We sell robot cells to small steel fabricators who can't find enough welders.
We need a welding cobot on its own table: a six-axis arm with a MIG torch and a teach pendant, which a welder can set up himself.

1. Volume is 300 cells a year. Build cost is to stay under €32,000, without the control box, wire feeder and welding source, which we already have.
2. The arm reaches 1300 mm and is rated for 12.5 kg at the tool face, torch and mount included. It repeats within 0.1 mm and swings the tool level at 2 m/s or more between seams.
3. Two people lift the arm into place: 40 kg at most. The whole cell weighs 850 kg at most.
4. The table is at least 1.8 by 0.9 m, with its top 750 to 950 mm above the floor. It takes our customers' clamps, in 28 mm bores on a 100 mm grid, on top and on all four sides. A 500 kg load in the middle may sag it by 0.3 mm. Floors are up to 10 mm out of level.
5. The tool face follows ISO 9409-1-50-4-M6. The bought torch has a clamping waist 36 mm across and 54 mm long, and a 41 mm hose.
6. Welding current is up to 320 A. None of it may return through the arm or its earth wire.
7. Our control box gives 48 V. The arm may draw 615 W.
8. When power fails, the arm holds its load, and the stop harms no drive. A torch that hits a jig must signal the controller.
9. The welder teaches by leading the torch by hand and on a 12 inch screen with an emergency stop, which he carries to the work and parks on the table.
10. There is spatter and grinding dust. The arm meets IP54.
11. A joint's electronics can be reached without taking the arm apart.
12. We are a machine builder with a machining and welding shop. Our large mill has no right-angle head, and special tools must pay back within five years.

---

**What the shoulder has to lift**

The worst case is the arm stretched out level. The two wrist offsets, 119.85 and 116.55 mm, can lie diagonally, so the tool face stands up to 612.7 + 571.55 + 167.2 = 1351 mm from the shoulder axis. The payload alone then asks 12.5 × 9.81 × 1.351 = 166 N m. With the links' own weight I estimate 286 N m at the shoulder, 143 at the elbow and at most 30 at a wrist. These follow from estimated link masses and are still to be tested.

**Three joint sizes, one layout**

One joint size for all six axes would be the simplest to stock. But a large gear and motor weigh 4.6 kg against 0.9 kg for a small set. Three large sets in the wrist would add at least 3 × 3.7 × 9.81 × 1.184 = 129 N m at the shoulder. The 415 N m in all are more than its motor can hold. A small joint at the elbow would give 39 N m where 143 are needed. So there are three sizes: large for base and shoulder, medium for the elbow, small for the wrists. All share one layout, so the fitters learn one joint.

A planetary gear with one arcminute of backlash would move the tool by 0.38 mm at 1300 mm. That rules it out against 0.1 mm. I take strain wave units of 101:1 with a hollow shaft and their own crossed roller bearing, driven by frameless 48 V motors. At 75 % efficiency:

- Large: 0.21 N m/A × 21 A × 101 × 0.75 = 334 N m rated, 382 peak; the gear allows 433.
- Medium: 159 rated, 180 peak; the gear allows 204.
- Small: 39 rated, 55 peak; the gear allows 70.

The large joints turn at 120°/s, about 2000 rpm at the motor. Back EMF is then 0.21 × 0.816 × 211 = 36 V between leads, which leaves the 48 V supply room to drive current.

A 16-bit encoder on the output would step by 0.125 mm at full reach. The 20-bit ring on each output steps by 0.008 mm.

**A brake that holds but gives way**

A spring-loaded pin catches a star wheel on the motor shaft when power fails, and a solenoid pushes it clear. A star fixed to the shaft would stop the rotor dead and load the gear without limit. Instead it slips between two dry linings. In the large joint two disc springs of 190 N each give 2 × 0.35 × 380 N × 19.3 mm = 5.1 N m, or about 520 N m at the joint. That is well above the 286 N m to be held. With gear friction a stop may reach 690 N m, below the gear's momentary limit of 841. The medium and small joints may reach 340 and 80 N m, against 369 and 143. The elbow's margin of 8 % is less than dry friction scatters, so it needs weaker disc springs than its two of 110 N. There is room for that: it slips at 250 N m and has to hold 143.

**Links and the seams between them**

Bolted flanges would need a ring of screws at every seam and room to reach them. I use a V coupling: two lips with 30° flanks, drawn together by two half clamps and two screws. Twelve teeth carry the torque, and one tooth is 3 mm wider, so the parts mate in only one position. A rubber band covers the seam.

The upper arm is a 110 by 6 mm aluminium tube, the forearm 80 by 3 mm. Turned ends are bonded in, and dowels in jig-reamed holes keep the axes parallel. At its skimmed end the upper tube sees 690,000 / 44,900 = 15 MPa in a shoulder stop; the forearm sees 30 MPa in an elbow stop.

Joint housings and the elbow bend are sand-cast in A356. A core makes the hollow round the motor and the way for the wires. Die casting would need a costly die for each of five shapes that run at 300 to 600 a year. The base and the tube ends are round, so they are turned from hollow bar and need no pattern. The caps are injection-moulded in PC-ABS, 1800 a year from three moulds. Their screw wells are tapered to leave the mould.

**Wires inside, hose outside**

Supply and bus run as two twisted pairs from one drive board to the next, through each hollow shaft. The last joint has 170 mm of free wire to share the twist. The 41 mm hose can't follow, since the large cable tube has a 13 mm bore. It is strapped to the elbow bend and drops into the torch.

**A table that stays stiff and light enough**

A bare 25 mm top would sag by about 0.24 mm under 500 kg in the middle, and the long side plates, as beams, by 0.14 mm. The sum misses 0.3 mm. A 40 mm top without ribs would be stiff enough, but adds 221 kg and saves only 68, which takes the cell to about 880 kg. So the top stays at 25 mm with five ribs of 10 by 135 mm. A rib works with the top as a T-section, and the sag comes to about 0.2 mm.

Ten side bores would end blind against a rib, so each rib end has a notch round its bore, 80 mm deep and 40 high. Even if only the top and the 55 mm of rib above the notch carry there, with 1.19 million mm⁴, this adds 4905 × 80³ / (6 × 210,000 × 1,190,000) = 0.002 mm of bending and about 0.005 mm of shear. The sag stays at about 0.2 mm.

Welding pulls the plates. Boring them flat beforehand would suit our mill, but the grid would move. I leave 5 mm of stock on the five outer faces and finish them after welding and stress relief. The side bores then need a right-angle head.

The table is oiled, since nitriding costs more and the oil film lets the welding current pass.

**Keeping the welding current out of the arm**

The current returns from a bright pad on a rib through a 70 mm² lead. The arm's adapter plate stands on 4 mm of phenolic laminate, and its bolts run in insulating bushes. The laminate stands out 6 mm all round, so the surface path is 10 mm.

Under the table the path over a bush's collar would be only 3 mm, which dust can bridge. So each nut gets a silicone cap, glued to the table all round once its bolt is tight. A clamping bolt in either of two upper bores in the rear side would run 2 mm into a nut, so steel plugs are glued into these two, and both long sides stay alike.

**Torch and pendant**

Behind the ISO tool face, four strained beams sense the welder's hand. In front sit a bought collision mount with a break contact, a holder, and a split clamp with a pin that sets the torch's angle. The pendant hangs by two studs in an open-slotted stand and lifts straight out.

**Building and servicing**

Each joint is built on the bench: motor and brake, then gear and output from the mouth, then electronics from the cap side. The table is levelled, the base bolted down, and the arm built upward, with wires threaded before each clamp closes. Each band is stretched on before its seam closes and rolled over the clamp afterwards; the caps follow. For service, three or five screws free a cap and expose the electronics.

**Check against the brief**

1. Cost: not costed; every piece must be priced against the €32,000 before release. Sand castings, turned ends, one joint layout and the oiled table serve it.
2. Reach 1300 mm: met. Payload 12.5 kg: not shown yet, and to be tested; the elbow has the thinnest margin, 143 N m by estimate against the 150 that the controller allows, so the controller starts it gently at full reach. The links must be weighed first; if they are heavier, the limit has to rise toward the motor's 159 N m. Repeatability: to be tested. Level swing: met, 2.7 m/s.
3. Arm 33.5 kg and cell about 730 kg: met by estimate, to be weighed.
4. Table 2000 by 1000 mm, 860 mm high: met. Clamping grid: met on top, but for the bores under the arm's foot and the pendant's stand; met on the sides, where even at a rib a clamping bolt has 74 mm of room behind the plate, but missed at two bores in the rear side, which are plugged because of the nuts under the arm. Can the customers spare these two? Sag about 0.2 mm: to be measured. Levelling: met, 13 mm with full thread.
5. Tool face and torch: met, with four M6 on a 50 mm circle, and a 53 mm long clamp of 36 mm bore on the 54 mm waist.
6. Return current: met, by the laminate above the table and the sealed nuts below it; the lead is rated for 320 A.
7. Power: met; the controller is set to hold the arm to 615 W. A full-speed lift at full load and reach would take 286 × 2.1 / 0.75 = 800 W, so such lifts run slower.
8. Holding: met by calculation, after a short drop: the shoulder may turn 60° / 101 = 0.6° before its pin catches, 14 mm at the tool, the elbow adds up to 12 mm and the first wrist 3. Stops: to be tested, at the elbow with the weaker springs, which aren't in the model yet. Crash signal: met.
9. Pendant: met, with a 12.1 inch screen and an emergency stop. Hand teaching: not shown until the beams' strain under a light hand is worked out; the force sensing is to be tested.
10. IP54: to be tested. Spatter: open; the rubber bands and PC-ABS caps must be tried beside the arc, and the arm given a welding jacket if they burn.
11. Access: met.
12. Mill: missed. The side bores need a right-angle head, or a five-face mill outside. Until a head is shown to pay back within five years, the welded tables must go to such a mill, and its price and the freight belong in the cost under 1. Tool payback: not costed; the pendant's two moulds make only 300 sets a year. Quotes for all moulds and casting patterns must settle it before they are ordered.

Two limits remain. The front corners lie 1309 and 1383 mm from the arm's axis, so work there needs a tilted torch or a shifted jig. The hose keeps the axes from using their full turns.

design.py (build123d, millimetres) builds the pieces and their assembly, and ends with product, the parts list, where each made piece names the folder of its shop programs. Its other words: bodies: what moves as one, the first standing still; joins: how the copies of a body hold; joints: a tree, each at 0 in the pose drawn; stops: copies that meet at the end of a range; couples: gears, screws, belts and cables; followers: pushed along until they touch; springs: their two ends; cables: drawn only; order: each copy with the way it comes from, and how far; show: about six seconds of the product at work; yearly: how many are made in a year; spec: the ratings, loads, sizes and flows of such a product; drives: what moves each axis; tools: tool points with their payload; unit: two parts of one bought reducer or screw; harnesses: wires and cables with their ends, holds and runs, cut to length. Part 1 of 4:

FILE: design.py
"""Welding cobot: a six-axis arm of 1300 mm reach with a MIG torch, its teach pendant and a system 28 welding table."""

from collections import defaultdict, namedtuple
from dataclasses import dataclass
from functools import cache
from math import cos, radians, sin, sqrt, tan

from build123d import *


# Table
TABLE_L, TABLE_W, TABLE_H = 2000, 1000, 860
APRON_H, TABLE_T, TABLE_STOCK = 200, 25, 5  # the stock on all five outer faces takes up the pull of the welds
GRID, GRID_HOLE, HOLE_EDGE = 100, 28, 1.5  # system 28
SCRIBE_W, SCRIBE_DEPTH = 0.5, 0.3
RIB_H, RIB_T, RIB_SLOT = 135, 10, 10.4
RIB_NOTCH_L, RIB_NOTCH_H = 80, 40  # room for a clamping bolt in the side bore that a rib ends against
LONG_RIB_Y, CROSS_RIB_X = (-200, 200), (-500, 0, 500)
WORK_STUD, WORK_PAD_W, WORK_PAD_DEPTH = (300, -40), 80, 0.5  # on a cross rib, for the welding return
WORK_LEAD_D, CLIP_X, CLIP_REACH, CLIP_W, CLIP_T = 16.2, 530, 18, 15, 1.5  # its clip under the rear apron
CORNER, CORNER_T = 120, 25  # plate that takes a leg
LEG_D, LEG_WALL, LEG_INSET, LEG_LOW = 90, 4, 65, 43
LEG_END_T, LEG_STUD, LEG_PITCH, LEG_PLUG_H = 6, 20, 2.5, 30
LEG_TUBE_L = TABLE_H - APRON_H - LEG_LOW - 2 * LEG_END_T
FOOT_D, FOOT_T, FOOT_CONE, FOOT_H, FOOT_THREAD, FOOT_PITCH = 98, 10, 26, 85, 30, 2
FOOT_FLATS, FOOT_FLATS_H, ANCHOR_D, ANCHOR_R = 27, 14, 11, 39

# Adapter plate and base
BASE_X, BASE_Y = 50, 400
ADAPTER_L, ADAPTER_W, ADAPTER_T = 300, 200, 22
ADAPTER_BOLTS = [(x, y) for x in (-GRID, GRID) for y in (-GRID / 2, GRID / 2)]
ADAPTER_HOLE, ADAPTER_SINK = 17.5, 33.6  # ISO 10642 M16
NUT_D, NUT_FLATS, NUT_HEAD, NUT_SPIGOT, NUT_SPIGOT_D = 40, 36, 10, 20, 22
NUT_CAP_PLAY, NUT_CAP_WALL = 0.3, 2
BARRIER_T, BARRIER_RIM, INSULATOR_T, INSULATOR_L = 4, 6, 3, 24  # insulation between table and robot
BASE_D, BASE_FOOT, BASE_ROOM_R, BASE_ROOF = 190, 17, 69, 11
BASE_PCD, BASE_HOLE, BASE_PIN, BASE_POCKET, POCKET_FLARE = 170, 8.5, 8, 15, 25
SOCKET_Z, SOCKET_SEAT, SOCKET_SPOT, SOCKET_THREAD, SOCKET_FLATS = 40, 82, 42, 20, 27  # arm socket at the rear
EARTH_R, PIN_SEAT, PIN_SLOT, PIN_SET = 62, 10, 11, 12  # earth screw; depth and slot of the pin seats, depth in the plate

# Axis spacings
SHOULDER_H, SHOULDER_OFFSET, UPPER_ARM, ELBOW_OFFSET = 180.7, 176, 612.7, 137
FOREARM, WRIST_OFFSET, WRIST_LINK, TOOL_LINK = 571.55, 174.15, 119.85, 116.55

PAYLOAD = 12.5

HEADING, LEAN, FOREARM_SLOPE, WRIST_SLOPE, WRIST_TURN, TOOL_TURN = 225.8, 12.2, -16.5, 23, 9, 207.3


@dataclass(frozen=True)
class Module:
    """One size of joint. Its origin is where the axis meets the side port's; +Z points to the cap and +X to the port."""

    name: str
    # outside
    radius: float
    wall: float
    seam: float  # origin to the output's coupling face
    port: float  # origin to the port's coupling face
    gap: float  # width of a seam
    rim: float  # height of the slanted rim on the axis
    slant: float
    crown: float  # height of the cap on the axis
    crown_slant: float
    crown_r: float
    skirt: float  # height of the cap's lip
    cap_r: float  # circle of the cap's screws
    angles: tuple  # of the cap's screws and the standoffs
    pillar: int  # length of the pillars under the cap's screws
    # coupling
    lip: float
    neck: float
    bore: float
    throat: float  # of a cast port
    root: float  # radius at the foot of its neck
    port_wall: float
    lip_t: float
    tooth_h: float
    tooth_w: float
    clamp_r: float
    clamp_seat: float
    clamp_screw: int
    # gear
    gear: int
    gear_d: float
    gear_l: float
    gear_pcd: float
    pitch_d: float
    spline_d: float
    spline_w: float
    spline_pcd: float
    screw: int
    screw_l: int
    thread_l: float  # in the housing
    plate: float
    shield: float
    # motor and shaft
    stator_d: float
    rotor_d: float
    stack: float
    winding: float
    deck_t: float
    shaft: float
    tip_d: float
    tube_d: float
    tube_end: float
    tube_bearing: int
    tube_bearing_d: float
    bearing: int
    bearing_d: float
    bearing_w: float
    seal_d: float
    seal_w: float
    cam_clip_t: float  # DIN 471, in front of the wave generator
    cam_groove: float
    lead_angle: float  # of the hole for the motor's leads
    # brake and electronics
    pin_r: float
    pin_angle: float
    star_arms: int
    post_r: float
    post: int
    board_r: float
    plug_r: float
    bundle: float  # of the wires in the cable tube
    disc_d: float  # disc springs of the brake's slip clutch, nested
    disc_t: float
    disc_force: int
    discs: int
    clip_t: float  # DIN 471
    clip_groove: float
    # ratings: the motor's N m per rms ampere, the drive's rms currents, degrees a second, the gear's repeated and momentary peaks, masses
    kt: float
    amps: float
    peak_amps: float
    speed: int
    gear_peak: int
    gear_limit: int
    gear_g: int
    motor_g: int

    mouth = property(lambda m: m.gap / 2 - m.seam)
    gear0 = property(lambda m: m.mouth + m.plate)
    gear1 = property(lambda m: m.gear0 + m.gear_l)
    spline1 = property(lambda m: m.gear0 + m.spline_w)
    shoulder = property(lambda m: m.gear1 + m.shield)
    ledge = property(lambda m: m.shoulder + 2 * m.screw)
    pilot_l = property(lambda m: m.thread_l + 2 * METRIC[m.screw].pitch)
    stack0 = property(lambda m: m.shoulder + 1 + m.winding)
    stack1 = property(lambda m: m.stack0 + m.stack)
    ceiling = property(lambda m: m.stack1 + m.winding + 1.5)
    deck = property(lambda m: m.ceiling + m.deck_t)
    boss = property(lambda m: m.ceiling + m.bearing_w + 1.5)
    board = property(lambda m: m.deck + BOARD_POST)
    wire_plate = property(lambda m: m.board + BOARD_T + m.post)
    well = property(lambda m: m.deck + m.pillar)
    sleeve_r = property(lambda m: m.stator_d / 2 + m.wall)
    boss_r = property(lambda m: m.bearing_d / 2 + 3)
    hub_r = property(lambda m: m.shaft / 2 + 2.5)
    clutch_r = property(lambda m: m.disc_d / 2 + 0.3)
    washer = property(lambda m: m.deck + STAR_Z - LINING_T - WASHER_T)
    clip_top = property(lambda m: m.washer - m.discs * m.disc_t - DISC_RISE)
    shaft_end = property(lambda m: m.deck + RING_Z + RING_T)
    tube_bore = property(lambda m: m.tube_end - 2 * CABLE_TUBE_WALL)
    rated = property(lambda m: round(m.kt * m.amps * RATIO * EFFICIENCY))
    peak = property(lambda m: round(m.kt * m.peak_amps * RATIO * EFFICIENCY))
    ring_r = property(lambda m: m.shaft / 2 + 6)
    lead_r = property(lambda m: m.stator_d / 2 - 6)
    cam_seat = property(lambda m: m.shaft - 1)
    cam_face = property(lambda m: m.gear0 + 2 + CAM_RECESS)
    cam_back = property(lambda m: m.spline1 - 1 + CAM_RECESS)
    flat = property(lambda m: m.shaft / 2 - 1)
    board_flat = property(lambda m: m.board_r - 6)
    tie_angle = property(lambda m: 14 if 0 in m.angles else 0)
    pin = property(lambda m: polar(m.pin_r, m.pin_angle))
    lead = property(lambda m: polar(m.lead_r, m.lead_angle))


LARGE = Module(
    "Large", radius=75.5, wall=4.5, seam=88, port=88, gap=14, rim=53, slant=19, crown=86, crown_slant=3, crown_r=60, skirt=2.2,
    cap_r=62, angles=(0, 72, 144, 216, 288), pillar=40,
    lip=63, neck=59, bore=55, throat=50, root=0.9, port_wall=8, lip_t=2.6, tooth_h=1.5, tooth_w=8,
    clamp_r=69, clamp_seat=8, clamp_screw=20,
    gear=32, gear_d=142, gear_l=42, gear_pcd=132, pitch_d=81, spline_d=110, spline_w=17, spline_pcd=100,
    screw=5, screw_l=40, thread_l=15, plate=8, shield=4,
    stator_d=100, rotor_d=59, stack=36, winding=7, deck_t=6, shaft=25, tip_d=22,
    tube_d=18, tube_end=15, tube_bearing=6702, tube_bearing_d=21, bearing=6805, bearing_d=37, bearing_w=7, seal_d=32, seal_w=4,
    cam_clip_t=1.2, cam_groove=22.9, lead_angle=232,
    pin_r=36, pin_angle=180, star_arms=6, post_r=44, post=20, board_r=62, plug_r=45, bundle=3.7,
    disc_d=46.5, disc_t=0.7, disc_force=190, discs=2, clip_t=1.5, clip_groove=28.6,
    kt=0.21, amps=21, peak_amps=24, speed=120, gear_peak=433, gear_limit=841, gear_g=3100, motor_g=1500)
MEDIUM = Module(
    "Medium", radius=58, wall=4, seam=63, port=66, gap=11, rim=33, slant=24, crown=63, crown_slant=7, crown_r=46, skirt=2.2,
    cap_r=46, angles=(60, 180, 300), pillar=30,
    lip=48, neck=45, bore=42.5, throat=38, root=0.8, port_wall=6, lip_t=2.1, tooth_h=1.2, tooth_w=6,
    clamp_r=52.7, clamp_seat=5, clamp_screw=12,
    gear=25, gear_d=110, gear_l=34, gear_pcd=102, pitch_d=64, spline_d=85, spline_w=14, spline_pcd=77,
    screw=4, screw_l=30, thread_l=10, plate=7, shield=3,
    stator_d=88, rotor_d=56, stack=17, winding=4.5, deck_t=5, shaft=20, tip_d=18,
    tube_d=14, tube_end=12, tube_bearing=6701, tube_bearing_d=18, bearing=6804, bearing_d=32, bearing_w=7, seal_d=26, seal_w=3,
    cam_clip_t=1.2, cam_groove=18, lead_angle=232,
    pin_r=29, pin_angle=210, star_arms=4, post_r=34, post=10, board_r=49, plug_r=35, bundle=2.7,
    disc_d=39.6, disc_t=0.5, disc_force=110, discs=2, clip_t=1.2, clip_groove=23.9,
    kt=0.14, amps=15, peak_amps=17, speed=180, gear_peak=204, gear_limit=369, gear_g=1440, motor_g=680)
SMALL = Module(
    "Small", radius=45, wall=4, seam=59, port=WRIST_LINK - 59, gap=8, rim=31.5, slant=23, crown=52, crown_slant=7, crown_r=32, skirt=1.2,
    cap_r=34.5, angles=(60, 180, 300), pillar=30,
    lip=36, neck=33.5, bore=30.5, throat=28.5, root=0.3, port_wall=5, lip_t=1.4, tooth_h=0.7, tooth_w=5,
    clamp_r=40.5, clamp_seat=4, clamp_screw=10,
    gear=17, gear_d=80, gear_l=26.5, gear_pcd=74, pitch_d=43, spline_d=60, spline_w=10, spline_pcd=54,
    screw=3, screw_l=25, thread_l=8, plate=6.5, shield=2.5,
    stator_d=60, rotor_d=35, stack=13, winding=4, deck_t=5, shaft=17, tip_d=15,
    tube_d=12, tube_end=10, tube_bearing=6700, tube_bearing_d=15, bearing=6803, bearing_d=26, bearing_w=5, seal_d=23, seal_w=3,
    cam_clip_t=1, cam_groove=15.2, lead_angle=264,
    pin_r=24.5, pin_angle=216, star_arms=4, post_r=26, post=10, board_r=38, plug_r=26, bundle=2.4,
    disc_d=34.6, disc_t=0.4, disc_force=60, discs=1, clip_t=1.2, clip_groove=21,
    kt=0.13, amps=4, peak_amps=5.6, speed=180, gear_peak=70, gear_limit=143, gear_g=630, motor_g=270)
MODULES = (LARGE, MEDIUM, SMALL)
COOLED = (LARGE, MEDIUM)  # their power stages lose 9 and 5 W, a wrist's under 1 W
LONG_PORT = WRIST_OFFSET - SHOULDER_OFFSET + ELBOW_OFFSET - SMALL.seam  # J5's housing reaches further to J4
RATIO, EFFICIENCY = 101, 0.75  # 200 and 202 teeth: flexspline fixed, circular spline out
GEAR_SCREWS, SPLINE_SCREWS = 12, 16

# Common to all joints
FIT, PRESS, BOND = 0.04, 0.02, 0.06  # on the diameter: locating fit, interference, glue gap
DOWEL_GRIP, JOURNAL, HUB_GRIP, SEAT_BOND = 0.01, 0.01, 0.03, 0.03  # likewise: m6 pins, k5 journals, pressed hubs and bushes, bonded bearings
SEAL_LAND = 0.1  # under the journal's diameter, so that the bearing passes over it
BLEND, CAP_EDGE = 2.5, 1.3  # fullness of the blend between barrel and port, and of a cap's edge
CAP_WALL, WELL_D, WELL_DRAFT = 2, 7, 1.5
PILLAR_D, PILLAR_ROOM, PILLAR_FLATS, PILLAR_FLATS_H = 8, 9.5, 7, 5  # under the cap's screws
PILLAR_STUD, PILLAR_STUD_L, PILLAR_RELIEF, PILLAR_THREAD_L = 4, 8, 1.3, 6
SLEEVE_RIB_W, SLEEVE_WEB_W, RIB_THREAD_L = 10, 5, 9.1  # cast ribs under the pillars
GASKET_T, GASKET_SET, GASKET_W = 3, 2, 3.5  # closed-cell foam, squeezed by a third
BAND_T, BAND_GRIP, FLANK, TEETH, INDEX_EXTRA, TOOTH_ROOM = 1.3, 0.3, 30, 12, 3, 0.2
CLAMP_SPLIT, CLAMP_SIDE = 1, 0.3  # half the slit, play at each side
PORT_STEP, SLIDE_W, SLIDE_T, SPRING_T = 2.5, 4, 2, 1.5
CABLE_TUBE_WALL, TUBE_GRIP, TUBE_BEARING_W = 1, 0.05, 4
CAM_GRIP, CAM_RECESS, CLIP_PLAY = 0.04, 1.5, 0.1  # the wave generator's interference and its recess for the circlip
BOARD_POST, BOARD_T, WIRE_PLATE_T, ARM_W, FINGER_W = 15, 1.6, 3, 7, 5
STAR_Z, STAR_T, STAR_ARM_W, BRAKE_STROKE, DISC_RISE = 7.5, 1.5, 5, 2.5, 0.2  # above the deck
LINING_T, LINING_FRICTION, WASHER_T, HUB_FLAT, HUB_PLAY = 0.5, 0.35, 0.8, 0.8, 0.12  # slip clutch
PIN_D, PIN_HEAD, PIN_HEAD_Z = 4, 8, 4.5
PIN_TOP = STAR_Z + STAR_T + 0.3 - BRAKE_STROKE
SOLENOID_D, SOLENOID_H, SOLENOID_NOSE, SOLENOID_NOSE_L, SOLENOID_POLE = 19, 18, 8, 5, 6
PLUNGER_D, PLUNGER_L, PUSH_ROD, SOLENOID_OHMS, HOLD_AMPS = 8, 8, 2.5, 64, 0.125
BUSH_D, BUSH_SHANK, BUSH_COLLAR, WIRE_HOLE = 6, 5, 0.5, 7
RING_Z, RING_T, HEAD_T, HEAD_GAP = 10.5, 3, 1, 0.5  # encoders
RING_HUB, RING_HUB_WALL, RING_SLIT, RING_SCREW_SEAT, RING_ANGLE = 4.5, 5, 0.5, 2, 86  # the output ring's clamp hub
LEAD_ANGLE, LEAD_HOLE = 264, 7  # the motor's plug, and the hole for its leads
BRIDGE_H, BRIDGE_SHELF, BRIDGE_SWEEP, GAP_PAD_T = 12.4, 2.4, 94, 3  # heat bridge under the power stage
BRIDGE_SCREWS, BRIDGE_SEAT, BRIDGE_WELL = (248, 317), 5, 6  # angles of its screws, height and bore of their seats
PLUG_ROOM_R, PLUG_ROOM_W, PLUG_PEGS, PEG_HOLE = 30.5, 20, [(29.2, -6.5), (29.2, 6.5)], 4  # for the pins of MR60 and MR30
PLUG_ANGLES = {"J1": 98, "J2": 27, "J3": 126, "J4": -27, "J5": LEAD_ANGLE}  # power and bus at tube and port, motor

# Tubes and elbow bend
UPPER_D, FORE_D = 110, 80
UPPER_WALL, FORE_WALL, SPIGOT_L, TUBE_SKIM, GLUE_LINE = 6, 3, 25, 0.5, 0.08  # the ends are bored for the spigots
LINK_PIN, LINK_PIN_Z = 4, 13  # a dowel at each end clocks the coupling
FLARE_L, COLLAR_L, FORE_FLARE_L, FORE_COLLAR_L = 34, 15, 61, 26  # coupling face to tube
UPPER_TUBE_L = UPPER_ARM - LARGE.port - MEDIUM.port - FLARE_L - COLLAR_L
BEND_LEG = ELBOW_OFFSET - MEDIUM.seam
BEND_R = BEND_LEG - MEDIUM.gap / 2
FORE_TUBE_L = FOREARM - BEND_LEG - SMALL.port - FORE_FLARE_L - FORE_COLLAR_L

# Tool end, from J6's coupling face outward
TOOL_FACE = TOOL_LINK - SMALL.seam
TOOL_BODY_L, TOOL_SPLIT, TOOL_STEP = 39.5, 40, 51
TOOL_FLOOR, TOOL_FLOOR_T, TOOL_ROOM_R = 21, 5, 40.5
REGISTER_D, RECESS_D, RECESS_DEPTH, TOOL_PCD, TOOL_PIN = 63, 31.5, 6, 50, 6  # ISO 9409-1-50-4-M6
BEAM_Z, BEAM_H, BEAM_W, FLEXURE_HUB, FLEXURE_RING = 31, 8, 7, 16, 30
HUB_SCREW_R, RING_SCREW_R, FLEXURE_PILOT = 11, 34.5, 10
TOOL_POST, TOOL_POST_R, TOOL_BOARD_R, TOOL_BOARD_FLAT, GAUGE_R = 6, 23, 28, 21, 24
TOOL_THREAD_L, RING_THREAD_L, DOWEL_DEPTH, GAUGE_HOLE = 10.5, 6.6, 7, 6
TOOL_SOCKET_Z, TOOL_SOCKET_SEAT = 13, 44
WIRE_CLIP_REACH, WIRE_CLIP_W, WIRE_CLIP_T = 5.5, 6, 0.8

# Torch mount, from the tool face outward, and the torch along its own axis
DISC_D, DISC_T, STEM_D, STEM_PIN_R = 76, 11, 32, 10.5
SENSOR_D, SENSOR_Z, SENSOR_H, SENSOR_RECESS, SENSOR_RING, SENSOR_RING_H, LAMP_D, LAMP_ANGLE = 78, 52, 30, 3, 11, 10, 5, 36
SENSOR_FLOOR, SENSOR_HUB_R, SENSOR_LEAD_R = 8, 30, 30
HOLDER_W, HOLDER_HEEL, HOLDER_FOOT, HOLDER_BACK = 46, -26, 28, 0
HOLDER_SCREWS, HOLDER_PIN = [(-15, -13), (-15, 13)], (22, 0)
STEM_THREAD_L, SADDLE_THREAD_L, JAW_THREAD_L = 19, 14, 14
TORCH_X, TORCH_Z, TORCH_ANGLE = 80, 60, 15
JAW_Z, JAW_L, JAW_W, JAW_BORE, JAW_SPLIT = 89, 53, 58, 36, 0.5
JAW_FLAT, JAW_BEVEL, JAW_COLLAR_W, JAW_COLLAR_L, JAW_NOTCH = 30, 8, 48, 13, 8
JAW_SCREWS = [(y, z) for y in (-23, 23) for z in (21, 47)]
SADDLE_SCREWS = (JAW_L / 2 - 13, JAW_L / 2 + 13)
SADDLE_PINS, INDEX_Z, INDEX_OUT = [(-10, 6), (10, JAW_L - 6)], JAW_L / 2, 5  # dowels to the holder and into the torch
NECK_D, NECK_Z, NECK_KNEE, NECK_BEND, NECK_R, NECK_TURN, NOZZLE_Z, NOZZLE_L = 19, 208, 275, 22.5, 100, 9, 44, 76
NOZZLE_SEAM, NUT_FLUTES, SLEEVE_END = 30, 8, 47
HOSE_D, HOSE_ANGLE, GUARD_END, GUARD_PITCH = 41, 135, -23, 5

# Pendant: origin in the middle of the screen, +Z toward the reader
PENDANT_X, PENDANT_Y, PENDANT_H, PENDANT_HEADING, PENDANT_TILT = -577, -12, 118, 37, 67
PENDANT_OUTLINE = [(-151, -102), (151, -102), (151, 103), (86, 129), (-86, 129), (-151, 103)]
PENDANT_CORNER, PENDANT_BROW, PENDANT_WALL, PENDANT_DRAFT, FRONT_DEPTH, REAR_DEPTH = 14, 120, 2.4, 2, 12, 22
SHELL_GASKET_T, SHELL_GAP = 1.5, 1  # closed-cell foam, squeezed by a third when the bosses meet
SCREEN_W, SCREEN_H, FRONT_EDGE, REAR_EDGE = 262, 164, 5, 7
STOP_AT, STOP_HOLE, POWER_AT, POWER_HOLE = (-26, 106), 16.2, (26, 106), 12.2
SHELL_SCREWS = [(x, y) for x in (-139, 139) for y in (-78, 78)] + [(x, y) for x in (-55, 55) for y in (-92, 115)]
FREEDRIVE_AT = (95, 95)  # on the back
PENDANT_BOARD_AT, PENDANT_BOARD_L, PENDANT_BOARD_W, PENDANT_BOSS = (70, 30), 70, 50, 9
PENDANT_BOARD_HOLES = [(x, y) for x in (-30, 30) for y in (-20, 20)]
STUDS, STUD_D, STUD_HEAD, STUD_FLOOR, STUD_PLAY, GLAND_AT = [(-13, 80), (13, 80)], 8, 13, 2, 0.5, (0, -20)
GLAND_THREAD, GLAND_HOLE, GLAND_THREAD_L, GLAND_L, GLAND_GRIP = 12, 12.2, 8, 22, 0.1
STAND_W, STAND_T, STAND_FRONT, STAND_TAB, BOOT_Z, BOOT_NECK, BOOT_SLOT, PENDANT_CABLE = 48, 3, -43, 23, 12, 10, 10.6, 6
BOOT_L, BOOT_RIBS, BOOT_PITCH = 38, 6, 5
STAND_RISE, STAND_SEAT, STAND_SEAT_L, STAND_BORE, STAND_EAR = 121, 35, 65, (-650, 50), 20  # bolted through that bore of the table

# Metric threads: pitch, tap drill, clearance hole, head diameter, counterbore, key
Thread = namedtuple("Thread", "pitch core clear head counterbore key")
METRIC = {2: Thread(0.4, 1.6, 2.4, 3.8, 4, 1.5), 3: Thread(0.5, 2.5, 3.4, 5.5, 5.8, 2.5), 4: Thread(0.7, 3.3, 4.5, 7, 7.4, 3),
          5: Thread(0.8, 4.2, 5.5, 8.5, 9, 4), 6: Thread(1, 5, 6.6, 10, 11, 5), 8: Thread(1.25, 6.8, 9, 13, 14, 6), 10: Thread(1.5, 8.5, 11, 16, 17, 8)}
WIDE_WASHER_T, CONICAL_WASHER_T = 3, 2.5

UP, DOWN = (Align.CENTER, Align.CENTER, Align.MIN), (Align.CENTER, Align.CENTER, Align.MAX)
CUT = Mode.SUBTRACT
Arc = namedtuple("Arc", "r z radius")  # a point of an outline that is reached by an arc


def polar(r, angle):
    return r * cos(radians(angle)), r * sin(radians(angle))


def circle_of(r, count, start=0):
    return [polar(r, start + 360 * k / count) for k in range(count)]


def profile(*corners):
    """A closed outline; a corner with a third number is chamfered by it."""
    points = []
    for before, here, after in zip(corners[-1:] + corners, corners, corners[1:] + corners[:1]):
        if len(here) == 2 or isinstance(here, Arc):
            points.append(here)
            continue
        for other in (before, after):
            end = Vector(*here[:2]) + (Vector(*other[:2]) - Vector(*here[:2])).normalized() * here[2]
            points.append((end.X, end.Y))
    return points


def section(points, plane=Plane.XZ):
    """The sketch inside an outline."""
    with BuildSketch(plane) as sketch:
        with BuildLine():
            for a, b in zip(points, points[1:] + points[:1]):
                RadiusArc(a[:2], b[:2], b.radius) if isinstance(b, Arc) else Line(a[:2], b[:2])
        make_face()
    return sketch.sketch


def turned(points):
    """A piece of revolution from its outline of (radius, height)."""
    with BuildPart() as piece:
        revolve(section(points), Axis.Z)
    return piece.part


def ring_profile(inner, outer, low, high):
    return [(inner, low), (outer, low), (outer, high), (inner, high)]


def drill(d, depth):
    """Holes down from the current locations."""
    Cylinder(d / 2, depth, align=DOWN, mode=CUT)


def tap(d, depth):
    """Blind threads down from the current locations; the tap drill goes two pitches further."""
    drill(d, depth)
    drill(METRIC[d].core, depth + 2 * METRIC[d].pitch)


def ream(d, depth, tight=False):
    """Blind dowel holes down from the current locations; the drill goes a little further."""
    drill(d - DOWEL_GRIP * tight, depth)
    drill(d - 0.2, depth + 0.6)


def on_top(z, points):
    return Locations(*[(x, y, z) for x, y in points])


def underneath(z, points):
    return Locations(*[Pos(x, y, z) * Rot(180, 0, 0) for x, y in points])


def slanted(z, angle):
    """A plane through the axis at z that rises toward the port."""
    return Plane(Pos(0, 0, z) * Rot(0, -angle, 0))


# ---------------------------------------------------------------- Table

def grid(length, shift=0):
    """Hole positions along a side; shift 1 gives the places between them."""
    return [GRID * (k + (1 + shift) / 2) - length / 2 for k in range(length // GRID - shift)]


def apron_holes(length):
    return [(x, y) for x in grid(length) for y in (-GRID / 2, GRID / 2)] + [(x, 0) for x in grid(length, 1)]


TOP_HOLES = [(x, y) for x in grid(TABLE_L) for y in grid(TABLE_W)]


def system_bores(points):
    with on_top(TABLE_T, points):
        CounterSinkHole(GRID_HOLE / 2, GRID_HOLE / 2 + HOLE_EDGE, TABLE_T, 90)


def make_table_top():
    """Faced, trimmed, bored and scribed after the table is welded and stress-relieved; its face and edges are the table's datum."""
    # The table is oiled with an anti-spatter fluid, which lets the current pass, in place of black plasma nitriding
    with BuildPart() as top:
        Box(TABLE_L, TABLE_W, TABLE_T, align=UP)
        system_bores(TOP_HOLES)
        with on_top(TABLE_T, [(x, 0) for x in grid(TABLE_L, 1)]):
            Box(SCRIBE_W, TABLE_W, SCRIBE_DEPTH, align=DOWN, mode=CUT)
        with on_top(TABLE_T, [(0, y) for y in grid(TABLE_W, 1)]):
            Box(TABLE_L, SCRIBE_W, SCRIBE_DEPTH, align=DOWN, mode=CUT)
    return top.part


def apron(length, side):
    """Its origin is on the middle row of bores. It is faced and bored on the welded table, true to the finished top."""
    with BuildPart() as plate:
        with Locations((0, -TABLE_T / 2)):
            Box(length, APRON_H - TABLE_T, TABLE_T, align=UP)
        system_bores(apron_holes(side))
    return plate.part


CLIP_SEAT, CLIP_THREAD_L = Pos(-CLIP_X, -APRON_H / 2, TABLE_T / 2) * Rot(90, 0, 0), 15


def make_long_apron():
    with BuildPart() as plate:
        add(apron(TABLE_L, TABLE_L))
        with Locations(CLIP_SEAT):
            tap(6, CLIP_THREAD_L)
    return plate.part


def make_short_apron():
    return apron(TABLE_W - 2 * TABLE_T, TABLE_W)


def make_bore_plug():
    """Closes a rear bore in which a clamping bolt would run into a nut under the arm."""
    r, length = (GRID_HOLE - BOND) / 2, TABLE_T - HOLE_EDGE
    return turned(profile((0, 0), (r, 0, 0.5), (r, length), (0, length)))


def rib(side, slots, edge):
    """The ribs cross in half-depth slots."""
    with BuildPart() as plate:
        with BuildSketch():
            Rectangle(side - 2 * TABLE_T, RIB_H)
            with Locations(*[(x, edge * RIB_H / 2) for x in slots]):
                Rectangle(RIB_SLOT, RIB_H + 1, mode=CUT)
            with Locations(*[(x, TABLE_T + RIB_H / 2 - APRON_H / 2) for x in (TABLE_T - side / 2, side / 2 - TABLE_T)]):
                SlotOverall(2 * RIB_NOTCH_L, RIB_NOTCH_H, mode=CUT)
        extrude(amount=RIB_T)
    return plate.part


def make_long_rib():
    return rib(TABLE_L, CROSS_RIB_X, -1)


def make_cross_rib():
    """The work lead's lug lies on a pad that is milled bright and greased."""
    with BuildPart() as plate:
        add(rib(TABLE_W, LONG_RIB_Y, 1))
        with on_top(RIB_T, [WORK_STUD]):
            Box(WORK_PAD_W, 2 * RIB_H, WORK_PAD_DEPTH, align=DOWN, mode=CUT)
            drill(METRIC[10].clear, RIB_T)
    return plate.part


def p_clip(bore, reach, width, thickness, size):
    """Its origin is on its screw, in the face that it hangs under."""
    r = bore / 2
    with BuildPart() as clip:
        with BuildSketch(Plane.XZ):
            with Locations((-reach, 0)):
                Rectangle(reach + width / 2, 2 * thickness, align=(Align.MIN, Align.MAX))
            with Locations((-reach, -r - thickness)):
                Circle(r + thickness)
                Circle(r, mode=CUT)
        extrude(amount=width / 2, both=True)
        drill(METRIC[size].clear, 2 * thickness)
    return clip.part


def make_lead_clip():
    return p_clip(WORK_LEAD_D, CLIP_REACH, CLIP_W, CLIP_T, 6)


def make_corner_plate():
    """Its origin is on the leg's axis."""
    middle = LEG_INSET - TABLE_T - CORNER / 2
    with BuildPart() as plate:
        with Locations((middle, middle)):
            Box(CORNER, CORNER, CORNER_T, align=UP)
        Hole(LEG_STUD / 2)
    return plate.part


def make_leg_tube():
    return turned(ring_profile(LEG_D / 2 - LEG_WALL, LEG_D / 2, 0, LEG_TUBE_L))


def leg_head_profile():
    spigot, stud, relief = LEG_D / 2 - LEG_WALL - 0.3, LEG_STUD / 2, LEG_END_T + 4
    return profile((0, -5), (spigot, -5, 1), (spigot, 0), (LEG_D / 2, 0), (LEG_D / 2, LEG_END_T, 0.5), (stud - 1.8, LEG_END_T),
                   (stud - 1.8, relief), (stud, relief), (stud, LEG_END_T + CORNER_T, 1), (0, LEG_END_T + CORNER_T))


def make_leg_head():
    return turned(leg_head_profile())


def leg_plug_profile():
    spigot = LEG_D / 2 - LEG_WALL - 0.3
    return profile((FOOT_THREAD / 2, 0), (LEG_D / 2, 0, 2), (LEG_D / 2, LEG_END_T), (spigot, LEG_END_T), (spigot, LEG_PLUG_H, 1),
                   (FOOT_THREAD / 2, LEG_PLUG_H))


def make_leg_plug():
    return turned(leg_plug_profile())


def foot_profile():
    return profile((0, 0), (FOOT_D / 2, 0, 0.5), (FOOT_D / 2, FOOT_T, 1), (30, FOOT_T), (17, FOOT_CONE), (FOOT_THREAD / 2, FOOT_CONE),
                   (FOOT_THREAD / 2, FOOT_H, 1.5), (0, FOOT_H))


def make_foot():
    with BuildPart() as foot:
        revolve(section(foot_profile()), Axis.Z)
        with BuildSketch(Plane.XY.offset(FOOT_CONE)):
            Circle(FOOT_THREAD)
            RegularPolygon(FOOT_FLATS / 2, 6, major_radius=False, mode=CUT)
        extrude(amount=FOOT_FLATS_H, mode=CUT)
        with on_top(FOOT_T, circle_of(ANCHOR_R, 2)):
            drill(ANCHOR_D, FOOT_T)
    return foot.part


def make_adapter_plate():
    with BuildPart() as plate:
        Box(ADAPTER_L, ADAPTER_W, ADAPTER_T, align=UP)
        fillet(plate.edges().filter_by(Axis.Z), 3)
        with on_top(ADAPTER_T, ADAPTER_BOLTS):
            CounterSinkHole(ADAPTER_HOLE / 2, ADAPTER_SINK / 2, counter_sink_angle=90)
        with on_top(ADAPTER_T, circle_of(BASE_PCD / 2, 4, 45)):
            drill(8, ADAPTER_T)  # M8
        with on_top(ADAPTER_T, circle_of(BASE_PCD / 2, 2)):
            ream(BASE_PIN, PIN_SET, tight=True)
    return plate.part


def make_insulating_plate():
    """With the bushes round the table nuts it keeps the welding return off the robot's earth.

    Spatter doesn't melt it, and its rim makes a creepage path of 10 mm from the adapter plate to the table.
    """
    with BuildPart() as plate:
        with BuildSketch():
            RectangleRounded(ADAPTER_L + 2 * BARRIER_RIM, ADAPTER_W + 2 * BARRIER_RIM, BARRIER_RIM)
        extrude(amount=BARRIER_T)
        with on_top(BARRIER_T, ADAPTER_BOLTS):
            drill(ADAPTER_HOLE, BARRIER_T)
    return plate.part


def insulating_bush_profile():
    """Centres in a system 28 bore."""
    bore, shank = NUT_SPIGOT_D / 2, GRID_HOLE / 2 - 0.1
    return profile((bore, -INSULATOR_T), (NUT_D / 2, -INSULATOR_T), (NUT_D / 2, 0), (shank, 0), (shank, INSULATOR_L, 1), (bore, INSULATOR_L))


def make_insulating_bush():
    return turned(insulating_bush_profile())


def table_nut_profile():
    """An M16 nut whose spigot centres in an insulating bush."""
    spigot = NUT_SPIGOT_D / 2 - 0.1
    return profile((8, -NUT_HEAD), (NUT_D / 2, -NUT_HEAD, 1), (NUT_D / 2, 0), (spigot, 0), (spigot, NUT_SPIGOT, 1), (8, NUT_SPIGOT))


def make_table_nut():
    with BuildPart() as nut:
        revolve(section(table_nut_profile()), Axis.Z)
        Box(2 * NUT_D, NUT_FLATS, 4 * NUT_SPIGOT, mode=Mode.INTERSECT)
    return nut.part


def make_nut_cap():
    """Glued under the table top, it keeps dust from bridging the bush's collar. Its origin is in the top's underside."""
    room, floor = NUT_D / 2 + NUT_CAP_PLAY, -INSULATOR_T - NUT_HEAD - NUT_CAP_PLAY
    outer, bottom = room + NUT_CAP_WALL, floor - NUT_CAP_WALL
    return turned([(0, bottom), (outer, bottom), (outer, 0), (room, 0), (room, floor), (0, floor)])


# ---------------------------------------------------------------- Couplings: face at z = 0, the piece above it

def coupling(m):
    """From the bore over the face and the lip to the foot of the neck."""
    root = m.lip_t + (m.lip - m.neck) * tan(radians(FLANK))
    return (m.bore, 0, 0.4), (m.lip, 0, 0.3), (m.lip, m.lip_t), (m.neck, root), (m.neck, m.gap / 2)


def tooth_widths(m):
    """Angle and root width of each tooth; the wide one sets the orientation."""
    return [(360 * k / TEETH, m.tooth_w + INDEX_EXTRA * (k == 0)) for k in range(TEETH)]


@cache
def wedges(m, height, play):
    with BuildPart() as crown:
        for angle, width in tooth_widths(m):
            root = (width + play) / 2
            tip = root - abs(height) * tan(radians(FLANK))  # flanks lean 30 degrees from the axis
            plane = Plane(Rot(0, 0, angle) * Plane.YZ.offset(m.bore - 2).location)
            extrude(section([(-root, 0), (root, 0), (tip, height), (-tip, height)], plane), m.lip - m.bore + 3, plane.z_dir)
    return crown.part


@cache
def teeth(m):
    return wedges(m, -m.tooth_h, 0) & turned(ring_profile(m.bore + 0.4, m.lip - 0.3, -2 * m.tooth_h, 1))


def recesses(m):
    """The teeth wedge on their flanks and stay clear of the floors."""
    return wedges(m, m.tooth_h + TOOTH_ROOM, -PRESS)


def clamp_profile(m):
    half, inner, bottom, outer = m.gap / 2 - CLAMP_SIDE, m.neck + 0.5, m.lip + 0.4, m.radius - BAND_T + BAND_GRIP
    flank = lambda r: m.lip_t + (m.lip - r) * tan(radians(FLANK))
    return [(inner, -half), (outer, -half), (outer, half), (inner, half),
            (inner, flank(inner)), (bottom, flank(bottom)), (bottom, -flank(bottom)), (inner, -flank(inner))]


def clamp_thread(m):
    return m.clamp_screw - m.clamp_seat - CLAMP_SPLIT + 1.5


def clamp(m):
    """Half of a V clamp: a screw seat at one end, a thread at the other."""
    thread = METRIC[m.screw]
    with BuildPart() as half:
        revolve(section(clamp_profile(m)), Axis.Z, 180)
        split(bisect_by=Plane.ZX.offset(CLAMP_SPLIT))
        with Locations(Pos(m.clamp_r, CLAMP_SPLIT) * Rot(90, 0, 0)):
            drill(thread.clear, m.clamp_seat)
        with BuildSketch(Plane.XZ.offset(-m.clamp_seat)):
            SlotCenterPoint((m.radius, 0), (m.clamp_r, 0), thread.counterbore)
        extrude(amount=-m.radius, mode=CUT)
        with Locations(Pos(-m.clamp_r, CLAMP_SPLIT) * Rot(90, 0, 0)):
            tap(m.screw, clamp_thread(m))
    return half.part


def band_width(m):
    """The band presses on both shoulders of its seam; where one of them turns, it is greased."""
    return m.gap + 2 * BAND_GRIP


def band(m):
    return turned(ring_profile(m.radius - BAND_T, m.radius, -band_width(m) / 2, band_width(m) / 2))


# ---------------------------------------------------------------- Base

BASE_H = SHOULDER_H - LARGE.seam
BASE_TOP = Pos(0, 0, BASE_H) * Rot(180, 0, 0)
BASE_CEILING = BASE_H - LARGE.gap / 2 - BASE_ROOF
BASE_SOCKET = Pos(0, SOCKET_SEAT, SOCKET_Z) * Rot(-90, 0, 0)


def base_profile():
    m, shoulder = LARGE, BASE_H - LARGE.gap / 2
    neck = [(r, BASE_H - z, *edge) for r, z, *edge in reversed(coupling(m))]
    return profile((BASE_ROOM_R, 0, 1), (BASE_D / 2, 0, 0.5), (BASE_D / 2, BASE_FOOT), (m.radius, shoulder - 7), (m.radius, shoulder, 0.3),
                   *neck, (m.bore, BASE_CEILING, 1), (BASE_ROOM_R, BASE_CEILING))


def bolt_pocket():
    """Round behind the bolt's head, and widening outward."""
    r, x, far = BASE_POCKET / 2, BASE_PCD / 2, BASE_D / 2 + 10
    dx, dy = polar(r, 90 + POCKET_FLARE)
    wide = dy + (far - x - dx) * tan(radians(POCKET_FLARE))
    return [(far, -wide), (far, wide), (x + dx, dy), Arc(x + dx, -dy, -r)]


def pin_slot():
    """The second pin's seat is a slot, so that the two pins' distance needn't be exact."""
    with BuildSketch() as slot:
        with Locations((-BASE_PCD / 2, 0)):
            SlotOverall(PIN_SLOT, BASE_PIN)
    return slot.sketch


def make_base():
    with BuildPart() as base:
        revolve(section(base_profile()), Axis.Z)
        add(BASE_TOP * recesses(LARGE), mode=CUT)
        with BuildSketch(Plane.XY.offset(BASE_FOOT + 1)):
            with PolarLocations(0, 4, 45):
                add(section(bolt_pocket(), Plane.XY))
        extrude(amount=BASE_H, mode=CUT)
        with on_top(BASE_FOOT + 1, circle_of(BASE_PCD / 2, 4, 45)):
            drill(BASE_HOLE, BASE_FOOT + 1)
        with underneath(0, [(BASE_PCD / 2, 0)]):
            ream(BASE_PIN, PIN_SEAT)
        extrude(pin_slot(), PIN_SEAT, (0, 0, 1), mode=CUT)
        with underneath(BASE_CEILING, [(EARTH_R, 0)]):
            tap(4, 6)
        with Locations(BASE_SOCKET):
            Cylinder(SOCKET_SPOT / 2, 20, align=UP, mode=CUT)
            drill(SOCKET_THREAD, 20)
    return base.part


# ---------------------------------------------------------------- Housings and caps

def half_round(centre, across, bulge):
    """Control points of half a circle or ellipse."""
    centre, across, bulge = Vector(centre), Vector(across), Vector(bulge)
    return [centre - across, centre - across + 2 * bulge, centre + across + 2 * bulge, centre + across]


def blend(rows, fullness=None):
    """The surface from the first half round to the last; a third between them draws it toward itself by its fullness."""
    weights = (1, fullness, 1) if fullness else (1, 1)
    return Face.make_bezier_surface(rows, [[w, w / 3, w / 3, w] for w in weights])


def closed(faces, planes):
    """The solid inside these faces, with flat ends in the planes."""
    within = lambda edge, plane: all(abs(plane.to_local_coords(edge @ t).Z) < 1e-5 for t in (0, 0.5, 1))
    ends = [Face(Wire([e for f in faces for e in f.edges() if within(e, plane)])) for plane in planes]
    return Solid(Shell(faces + ends)).fix()


@cache
def tee(r, low, high, reach):
    """A barrel along Z that flows into a port of its own diameter along X."""
    across = (0, r, 0)
    faces = [blend([half_round((0, 0, z), across, (-r, 0, 0)) for z in (low, high)])]
    for z, side in ((low, -r), (high, r)):
        faces.append(blend([half_round((0, 0, z), across, (r, 0, 0)), half_round((0, 0, 0), across, (r, 0, side)),
                            half_round((reach, 0, 0), across, (0, 0, side))], BLEND))
    return closed(faces, [Plane.XY.offset(low), Plane.XY.offset(high), Plane.YZ.offset(reach), Plane.ZX.offset(r), Plane.ZX.offset(-r)])


def port_place(port):
    return Plane((port, 0, 0), x_dir=(0, 0, 1), z_dir=(-1, 0, 0)).location


def housing_skin(m, port):
    return tee(m.radius, m.mouth - 4, m.radius + 10, port - m.gap / 2)


@cache
def sleeve_ribs(m, stock=0):
    """They rise along the motor's sleeve and carry the cap's pillars; at the back, webs tie them to the wall."""
    web_top = min(m.deck - 2, m.rim - m.radius * tan(radians(m.slant)))
    with BuildPart() as ribs:
        with BuildSketch(Plane.XY.offset(m.ledge - 1)):
            for angle in m.angles:
                SlotCenterPoint(polar(m.lead_r, angle), polar(m.cap_r, angle), SLEEVE_RIB_W)
        extrude(amount=m.deck + stock - m.ledge + 1)
        with BuildSketch(Plane.XY.offset(m.ledge - 1)):
            with Locations(*[Rot(0, 0, angle) * Pos(m.cap_r, 0) for angle in m.angles if 90 < angle < 270]):
                Rectangle(m.radius - m.cap_r - m.wall / 2, SLEEVE_WEB_W, align=(Align.MIN, Align.CENTER))
        extrude(amount=web_top - m.ledge + 1)
    return ribs.part


def housing_room(m, port, stock=0):
    """The cast hollow round the motor sleeve and in the port; stock is left on the deck."""
    back, drum = port - m.gap / 2 - m.port_wall, m.gear_d / 2 + 3.5
    with BuildPart() as room:
        add(tee(m.radius - m.wall, m.mouth - 2, m.radius + 14, back))
        revolve(section(profile((0, m.mouth - 5), (drum, m.mouth - 5), (drum, m.ledge, 1), (m.sleeve_r, m.ledge, 1),
                                (m.sleeve_r, m.deck + stock), (m.boss_r + stock, m.deck + stock), (m.boss_r + stock, m.boss + stock),
                                (0, m.boss + stock))), Axis.Z, mode=CUT)
        add(sleeve_ribs(m, stock), mode=CUT)
        if back - drum < 5:  # a web fills the slit between the gear's drum and the port's wall
            with Locations((back, 0, 3 - m.bore)):
                Box(20, 2 * sqrt(drum ** 2 - (back - 5) ** 2), m.radius, align=DOWN, mode=CUT)
    return room.part


def housing_bore(m):
    """Seats of gear, stator and rear bearing, all from the mouth. The rear bearing is bonded in: it takes the wave generator's thrust both ways."""
    gear, stator, bearing = m.gear_d / 2, m.stator_d / 2, (m.bearing_d + SEAT_BOND) / 2
    return profile((0, m.mouth), (gear + 0.4, m.mouth), (gear, m.mouth + 0.4), (gear, m.shoulder), (stator, m.shoulder, 0.8), (stator, m.stack1),
                   (stator - 1.5, m.stack1), (stator - 1.5, m.ceiling), (bearing, m.ceiling, 0.5), (bearing, m.ceiling + m.bearing_w),
                   (bearing - 2, m.ceiling + m.bearing_w), (bearing - 2, m.boss + 3), (0, m.boss + 3))


def port_profile(m, outer=None):
    """A cast neck is thicker than a turned one, and has a radius at its foot."""
    foot, outer = m.gap / 2, outer or m.lip
    return profile(*coupling(m)[:-1], (m.neck, foot - m.root), Arc(m.neck + m.root, foot, m.root), (outer, foot), (outer, foot + 1),
                   (m.throat, foot + 1), (m.throat, PORT_STEP), (m.bore, PORT_STEP))


def gear_screws(m):
    return circle_of(m.gear_pcd / 2, GEAR_SCREWS, 180 / GEAR_SCREWS)


def posts(m):
    return [polar(m.post_r, a) for a in m.angles]


def cap_screws(m):
    return [polar(m.cap_r, a) for a in m.angles]


def bridge_screws(m):
    return [polar(m.lead_r, a) for a in BRIDGE_SCREWS if m in COOLED]


def port_bore(m, port, stock=0):
    """The cored way through the port's neck, as far as the gear's drum."""
    with BuildPart() as way:
        with Locations(port_place(port + stock)):
            Cylinder(m.throat, m.gap / 2 + m.port_wall + 1 + stock, align=UP)
        with Locations((0, 0, m.ledge - 1)):
            Cylinder(m.gear_d / 2 + 3.5, 2 * m.seam, align=DOWN, mode=CUT)
    return way.part


def housing(m, port=None):
    port = port or m.port
    with BuildPart() as shell:
        add(housing_skin(m, port))
        add(housing_room(m, port), mode=CUT)
        split(bisect_by=slanted(m.rim, m.slant), keep=Keep.BOTTOM)
        split(bisect_by=Plane.XY.offset(m.mouth))
        with Locations((0, 0, m.deck)):  # the motor's sleeve and its ribs may rise through the slant
            Cylinder(m.sleeve_r, m.deck - m.stack1, align=DOWN)
        add(sleeve_ribs(m))
        add(port_bore(m, port), mode=CUT)
        add(port_place(port) * turned(port_profile(m)))
        add(port_place(port) * recesses(m), mode=CUT)
        revolve(section(housing_bore(m)), Axis.Z, mode=CUT)
        with underneath(m.shoulder, gear_screws(m)):
            tap(m.screw, m.thread_l)
        with underneath(m.shoulder + m.pilot_l, gear_screws(m)):  # the drill's point, where a hole ends in a rib
            Cone(0, METRIC[m.screw].core / 2, 0.3 * METRIC[m.screw].core, align=DOWN, mode=CUT)
        with on_top(m.deck, cap_screws(m)):
            tap(PILLAR_STUD, RIB_THREAD_L)
        for points, d in ((posts(m) + bridge_screws(m), 3), ([m.pin], BUSH_D), ([m.lead], LEAD_HOLE)):
            with on_top(m.deck, points):
                drill(d, m.deck_t)
    return shell.part


def make_long_wrist_housing():
    return housing(SMALL, LONG_PORT)


def cap_seat(m):
    return m.rim + GASKET_SET / cos(radians(m.slant))


@cache
def dome(m, wall=0):
    """A cap's body: a lip on the slanted rim, and a side that rounds into the crown. With a wall, the room inside it."""
    seat, crown, r = cap_seat(m) - wall, m.crown - wall, m.radius - wall
    lip, foot = seat + m.skirt, seat + m.skirt + 0.8
    bands = [[(r + 0.4, seat, m.slant), (r + 0.35, lip, m.slant)], [(r + 0.35, lip, m.slant), (r - 0.4, foot, m.slant)]] if not wall else []
    bands.append([(r - 0.4, seat if wall else foot, m.slant), (r - 2.5, crown, m.crown_slant), (m.crown_r, crown, m.crown_slant)])
    faces = [blend([half_round((0, 0, z), (0, size, 0), (side * size, 0, side * size * tan(radians(slope)))) for size, z, slope in rows],
                   CAP_EDGE * (len(rows) == 3)) for rows in bands for side in (1, -1)]
    return closed(faces, [slanted(seat, m.slant), slanted(crown, m.crown_slant)])


def well(d, height):
    Cone(d / 2, d / 2 + height * tan(radians(WELL_DRAFT)), height, align=UP)


@cache
def cap_wells(m):
    """The screws sit in wells that stand on the pillars."""
    with BuildPart() as wells:
        with on_top(m.well, cap_screws(m)):
            well(WELL_D + 2.8, 30)
    return wells.part


@cache
def cap_room(m):
    return dome(m, CAP_WALL) - cap_wells(m)


@cache
def cap_holes(m):
    with BuildPart() as holes:
        with on_top(m.well, cap_screws(m)):
            well(METRIC[3].clear, CAP_WALL)
        with on_top(m.well + CAP_WALL, cap_screws(m)):
            well(WELL_D, 30)
    return holes.part


def cap(m):
    with BuildPart() as lid:
        add(dome(m))
        if below_rim := cap_wells(m).split(slanted(cap_seat(m) + 1, m.slant), Keep.BOTTOM):
            add(below_rim)
        add(cap_room(m), mode=CUT)
        add(cap_holes(m), mode=CUT)
    return lid.part


def gasket(m):
    stretch = 1 / cos(radians(m.slant))
    with BuildPart() as seal:
        with BuildSketch():
            Ellipse(m.radius * stretch, m.radius)
            Ellipse((m.radius - GASKET_W) * stretch, m.radius - GASKET_W, mode=CUT)
        extrude(amount=GASKET_T)
    return seal.part


def pillar_profile(length):
    stud, neck, r = PILLAR_STUD / 2, PILLAR_STUD / 2 - 0.45, PILLAR_D / 2
    return profile((0, -PILLAR_STUD_L), (stud, -PILLAR_STUD_L, 0.5), (stud, -PILLAR_RELIEF), (neck, -PILLAR_RELIEF), (neck, 0), (r, 0),
                   (r, length, 0.4), (0, length))


def cap_pillar(length):
    """Leads pushes and knocks on the cap into the casting, past the board and its read heads."""
    with BuildPart() as pillar:
        revolve(section(pillar_profile(length)), Axis.Z)
        with BuildSketch(Plane.XY.offset(length)):
            Circle(PILLAR_D)
            RegularPolygon(PILLAR_FLATS / 2, 6, major_radius=False, mode=CUT)
        extrude(amount=-PILLAR_FLATS_H, mode=CUT)
        with on_top(length, [(0, 0)]):
            tap(3, PILLAR_THREAD_L)
    return pillar.part


# ---------------------------------------------------------------- Made parts inside a joint, in the joint's frame

def spline_screws(m):
    return circle_of(m.spline_pcd / 2, SPLINE_SCREWS, 180 / SPLINE_SCREWS)


def tube_hub(m):
    return m.tube_end / 2 + 4


def output_flange_profile(m):
    seat, tube, seal, pilot = m.gear_d / 2, m.tube_end / 2, m.tip_d / 2 + 3, m.spline_d / 2
    neck = [(r, z - m.seam, *edge) for r, z, *edge in coupling(m)]
    return profile((tube, 1 - m.seam, 0.5), (m.bore, 1 - m.seam), *neck, (seat - SLIDE_T, m.mouth, 0.4), (seat - SLIDE_T, m.mouth + SLIDE_W),
                   (seat - 0.6, m.mouth + SLIDE_W), (seat - 0.6, m.gear0 + 2, 0.5), (pilot, m.gear0 + 2, 0.4), (pilot, m.gear0),
                   (seal, m.gear0, 0.4), (seal, m.gear0 - m.seal_w), (tube, m.gear0 - m.seal_w, 0.3))


def output_flange(m):
    with BuildPart() as flange:
        revolve(section(output_flange_profile(m)), Axis.Z)
        revolve(section(ring_profile(tube_hub(m), m.bore, -m.seam, m.mouth)), Axis.Z, mode=CUT)
        add(Pos(0, 0, -m.seam) * teeth(m))
        with on_top(m.gear0, spline_screws(m)):
            drill(METRIC[m.screw].clear, m.plate)
    return flange.part

def slide_ring_profile(m):
    """Keeps dirt out of the turning gap; the flange's shoulder and the clamp shut it in."""
    inner, outer = m.gear_d / 2 - SLIDE_T - 0.04, m.gear_d / 2 - 0.1
    return profile((inner, m.mouth), (outer, m.mouth), (outer, m.mouth + SLIDE_W, 0.4), (inner, m.mouth + SLIDE_W, 0.4))


def slide_ring(m):
    return turned(slide_ring_profile(m))


def output_ring_z(m):
    return m.board + BOARD_T + HEAD_T + HEAD_GAP


def cable_tube_profile(m):
    """Pressed into the output flange up to its shoulder; its other end runs in a bearing in the motor shaft, right under the encoder's ring."""
    bore, seat, r, journal = m.tube_bore / 2, (m.tube_end + TUBE_GRIP) / 2, m.tube_d / 2, (m.tube_end - JOURNAL) / 2
    low, shoulder, step, top = 1 - m.seam, m.gear0 - m.seal_w, m.shaft_end - TUBE_BEARING_W - 1, output_ring_z(m) + RING_T + RING_HUB - 0.5
    return profile((bore, low, 0.3), (seat, low, 0.3), (seat, shoulder), (r, shoulder), (r, step, 0.5), (journal, step), (journal, top, 0.3),
                   (bore, top, 0.3))


def cable_tube(m):
    """Turns with the output, shields the wires from the motor shaft and carries the output encoder's ring."""
    return turned(cable_tube_profile(m))


def shield_profile(m):
    """Closes the gear's grease room and carries the front bearing; it centres on the turning wave generator before the gear's screws are tightened."""
    spring = m.shoulder - m.bearing_w - SPRING_T
    nose, rim, mouth = spring - m.seal_w - 1.5, m.gear_d / 2 - FIT, m.seal_d / 2 - 1.2
    return profile((mouth, nose), (m.boss_r, nose, 1), (m.boss_r, m.gear1), (rim, m.gear1, 0.3), (rim, m.shoulder, 0.6),
                   (m.bearing_d / 2, m.shoulder, 0.4), (m.bearing_d / 2, spring), (m.seal_d / 2, spring, 0.3),
                   (m.seal_d / 2, spring - m.seal_w), (mouth, spring - m.seal_w))


def shield(m):
    with BuildPart() as plate:
        revolve(section(shield_profile(m)), Axis.Z)
        with on_top(m.shoulder, gear_screws(m)):
            drill(METRIC[m.screw].clear, m.shield)
    return plate.part


def shaft_profile(m):
    """The wave generator sits between a shoulder and a circlip, which take its thrust both ways."""
    bore, r, front, rear = m.tube_d / 2 + 0.5, m.shaft / 2, m.gear0 - m.seal_w + 0.5, m.shaft_end
    journal, land, seat, lead_in = r + JOURNAL / 2, r - SEAL_LAND / 2, (m.tube_bearing_d + SEAT_BOND) / 2, m.shoulder - m.bearing_w
    cam, groove = m.cam_seat / 2, m.cam_face - m.cam_clip_t - CLIP_PLAY
    return profile((bore, front), (m.tip_d / 2, front, 0.3), (m.tip_d / 2, m.gear0), (cam, m.gear0 + 0.7), (cam, groove),
                   (m.cam_groove / 2, groove), (m.cam_groove / 2, m.cam_face), (cam, m.cam_face), (cam, m.cam_back),
                   (land, m.cam_back, 0.15), (land, lead_in - 0.5), (journal, lead_in), (journal, m.shoulder), (r + 1.4, m.shoulder),
                   (r + 1.4, m.stack0 - 2), (r + 2.4, m.stack0 - 2), (r + 2.4, m.stack0), (r + 1.4, m.stack0), (r + 1.4, m.ceiling, 0.3),
                   (journal, m.ceiling), (journal, rear, 0.3), (seat, rear, 0.3), (seat, rear - TUBE_BEARING_W), (bore, rear - TUBE_BEARING_W))


def shaft(m):
    with BuildPart() as hollow:
        revolve(section(shaft_profile(m)), Axis.Z)
        with Locations((m.flat + 2, 0, m.cam_back)):  # the flat that drives the wave generator
            Box(4, m.shaft, m.cam_back - m.gear0, align=DOWN, mode=CUT)
    return hollow.part


def brake_hub_profile(m):
    """Disc springs on a circlip press the star, between two linings, against its flange."""
    r, bore, low, ring = m.shaft / 2, (m.shaft + JOURNAL - HUB_GRIP) / 2, m.ceiling + m.bearing_w, m.deck + RING_Z
    flange, groove = m.deck + STAR_Z + STAR_T + LINING_T, m.clip_top - m.clip_t - CLIP_PLAY
    return profile((bore, low, 0.3), (r + 1.4, low), (r + 1.4, groove - 1.3), (m.hub_r, groove - 1.3, 0.2), (m.hub_r, groove),
                   (m.clip_groove / 2, groove), (m.clip_groove / 2, m.clip_top), (m.hub_r, m.clip_top), (m.hub_r, flange), (m.clutch_r, flange),
                   (m.clutch_r, ring), (r + 1.5, ring), (r + 1.5, ring + RING_T, 0.3), (bore, ring + RING_T))


def brake_hub(m):
    with BuildPart() as hub:
        revolve(section(brake_hub_profile(m)), Axis.Z)
        with on_top(m.washer + WASHER_T + LINING_T, circle_of(m.hub_r - HUB_FLAT + 1, 2, 90)):  # two flats drive the pressure washer
            Box(2 * m.hub_r, 2, STAR_Z, align=DOWN, mode=CUT)
    return hub.part


def pressure_washer(m):
    with BuildPart() as washer:
        with BuildSketch():
            Circle(m.clutch_r)
        extrude(amount=WASHER_T)
        with BuildSketch():
            Circle(m.hub_r + HUB_PLAY)
            Rectangle(2 * m.clutch_r, 2 * (m.hub_r - HUB_FLAT + HUB_PLAY), mode=Mode.INTERSECT)
        extrude(amount=WASHER_T, mode=CUT)
    return washer.part


def brake_star(m):
    """Slips between its dry linings at 5.1, 2.5 or 0.6 N m: 520, 250 or 60 N m at the joint, which holds the loaded arm.

    With the gear's friction a stop takes 690, 340 or 80 N m, under the gear's momentary limit.
    """
    with BuildPart() as star:
        with BuildSketch() as plan:
            Circle(m.clutch_r)
            with PolarLocations(m.pin_r / 2, m.star_arms, 180 / m.star_arms):
                Rectangle(m.pin_r, STAR_ARM_W)
            fillet([v for v in plan.vertices() if Vector(v).length < m.clutch_r + 0.5 and abs(v.Y) > 1], 1.5)
            Circle(m.pin_r - 2, mode=Mode.INTERSECT)
            Circle(m.hub_r + HUB_PLAY, mode=CUT)
        extrude(amount=STAR_T)
    return star.part


def brake_pin_profile():
    """From the deck. Drawn released: its head lies under the star. The motor backs the star off the pin before the solenoid moves it.

    Only its bush guides it; the solenoid's rod rests loose on its head.
    """
    tail = PIN_D / 2 - 0.03
    return profile((0, -6), (tail, -6, 0.4), (tail, PIN_HEAD_Z), (PIN_HEAD / 2, PIN_HEAD_Z), (PIN_HEAD / 2, PIN_TOP, 0.2), (0, PIN_TOP))


def make_brake_pin():
    return turned(brake_pin_profile())


def brake_bush_profile():
    """Leads the star's push on the pin into the deck."""
    bore, shank, nose, top = PIN_D / 2, (BUSH_D + HUB_GRIP) / 2, BUSH_D / 2, PIN_HEAD_Z - 0.5
    return profile((bore, -BUSH_SHANK), (shank, -BUSH_SHANK, 0.3), (shank, 0), (PIN_HEAD / 2, 0), (PIN_HEAD / 2, BUSH_COLLAR),
                   (nose, BUSH_COLLAR), (nose, top, 0.3), (bore, top))


def make_brake_bush():
    return turned(brake_bush_profile())


BRAKE_SPRING = {"wire": 0.5, "outer": 7.6, "active_coils": 3, "free_length": 9, "fitted_length": PIN_HEAD_Z - BUSH_COLLAR, "ends": "closed"}


def make_brake_spring():
    outer = BRAKE_SPRING["outer"] / 2
    return turned(ring_profile(outer - BRAKE_SPRING["wire"], outer, 0, BRAKE_SPRING["fitted_length"]))


def tie_post(m):
    return polar(m.board_flat - 2, m.tie_angle)


def wire_plate(m):
    """Carries the bush that grips the wires from the cable tube, and on its finger a post for the tie of those from the port."""
    with BuildPart() as plate:
        with BuildSketch():
            Circle(m.post_r * 0.6)
            for angle in m.angles:
                with Locations(polar(m.post_r / 2, angle)):
                    SlotCenterToCenter(m.post_r, ARM_W, rotation=angle)
            SlotCenterPoint(polar(m.board_flat * 0.6, m.tie_angle), tie_post(m), FINGER_W)
            with Locations(m.pin):
                Circle(SOLENOID_D / 2 + 1, mode=CUT)
        extrude(amount=WIRE_PLATE_T)
        for points, d in (([(0, 0)], WIRE_HOLE), (posts(m), METRIC[3].clear), ([tie_post(m)], 3)):
            with on_top(WIRE_PLATE_T, points):
                drill(d, WIRE_PLATE_T)
    return plate.part
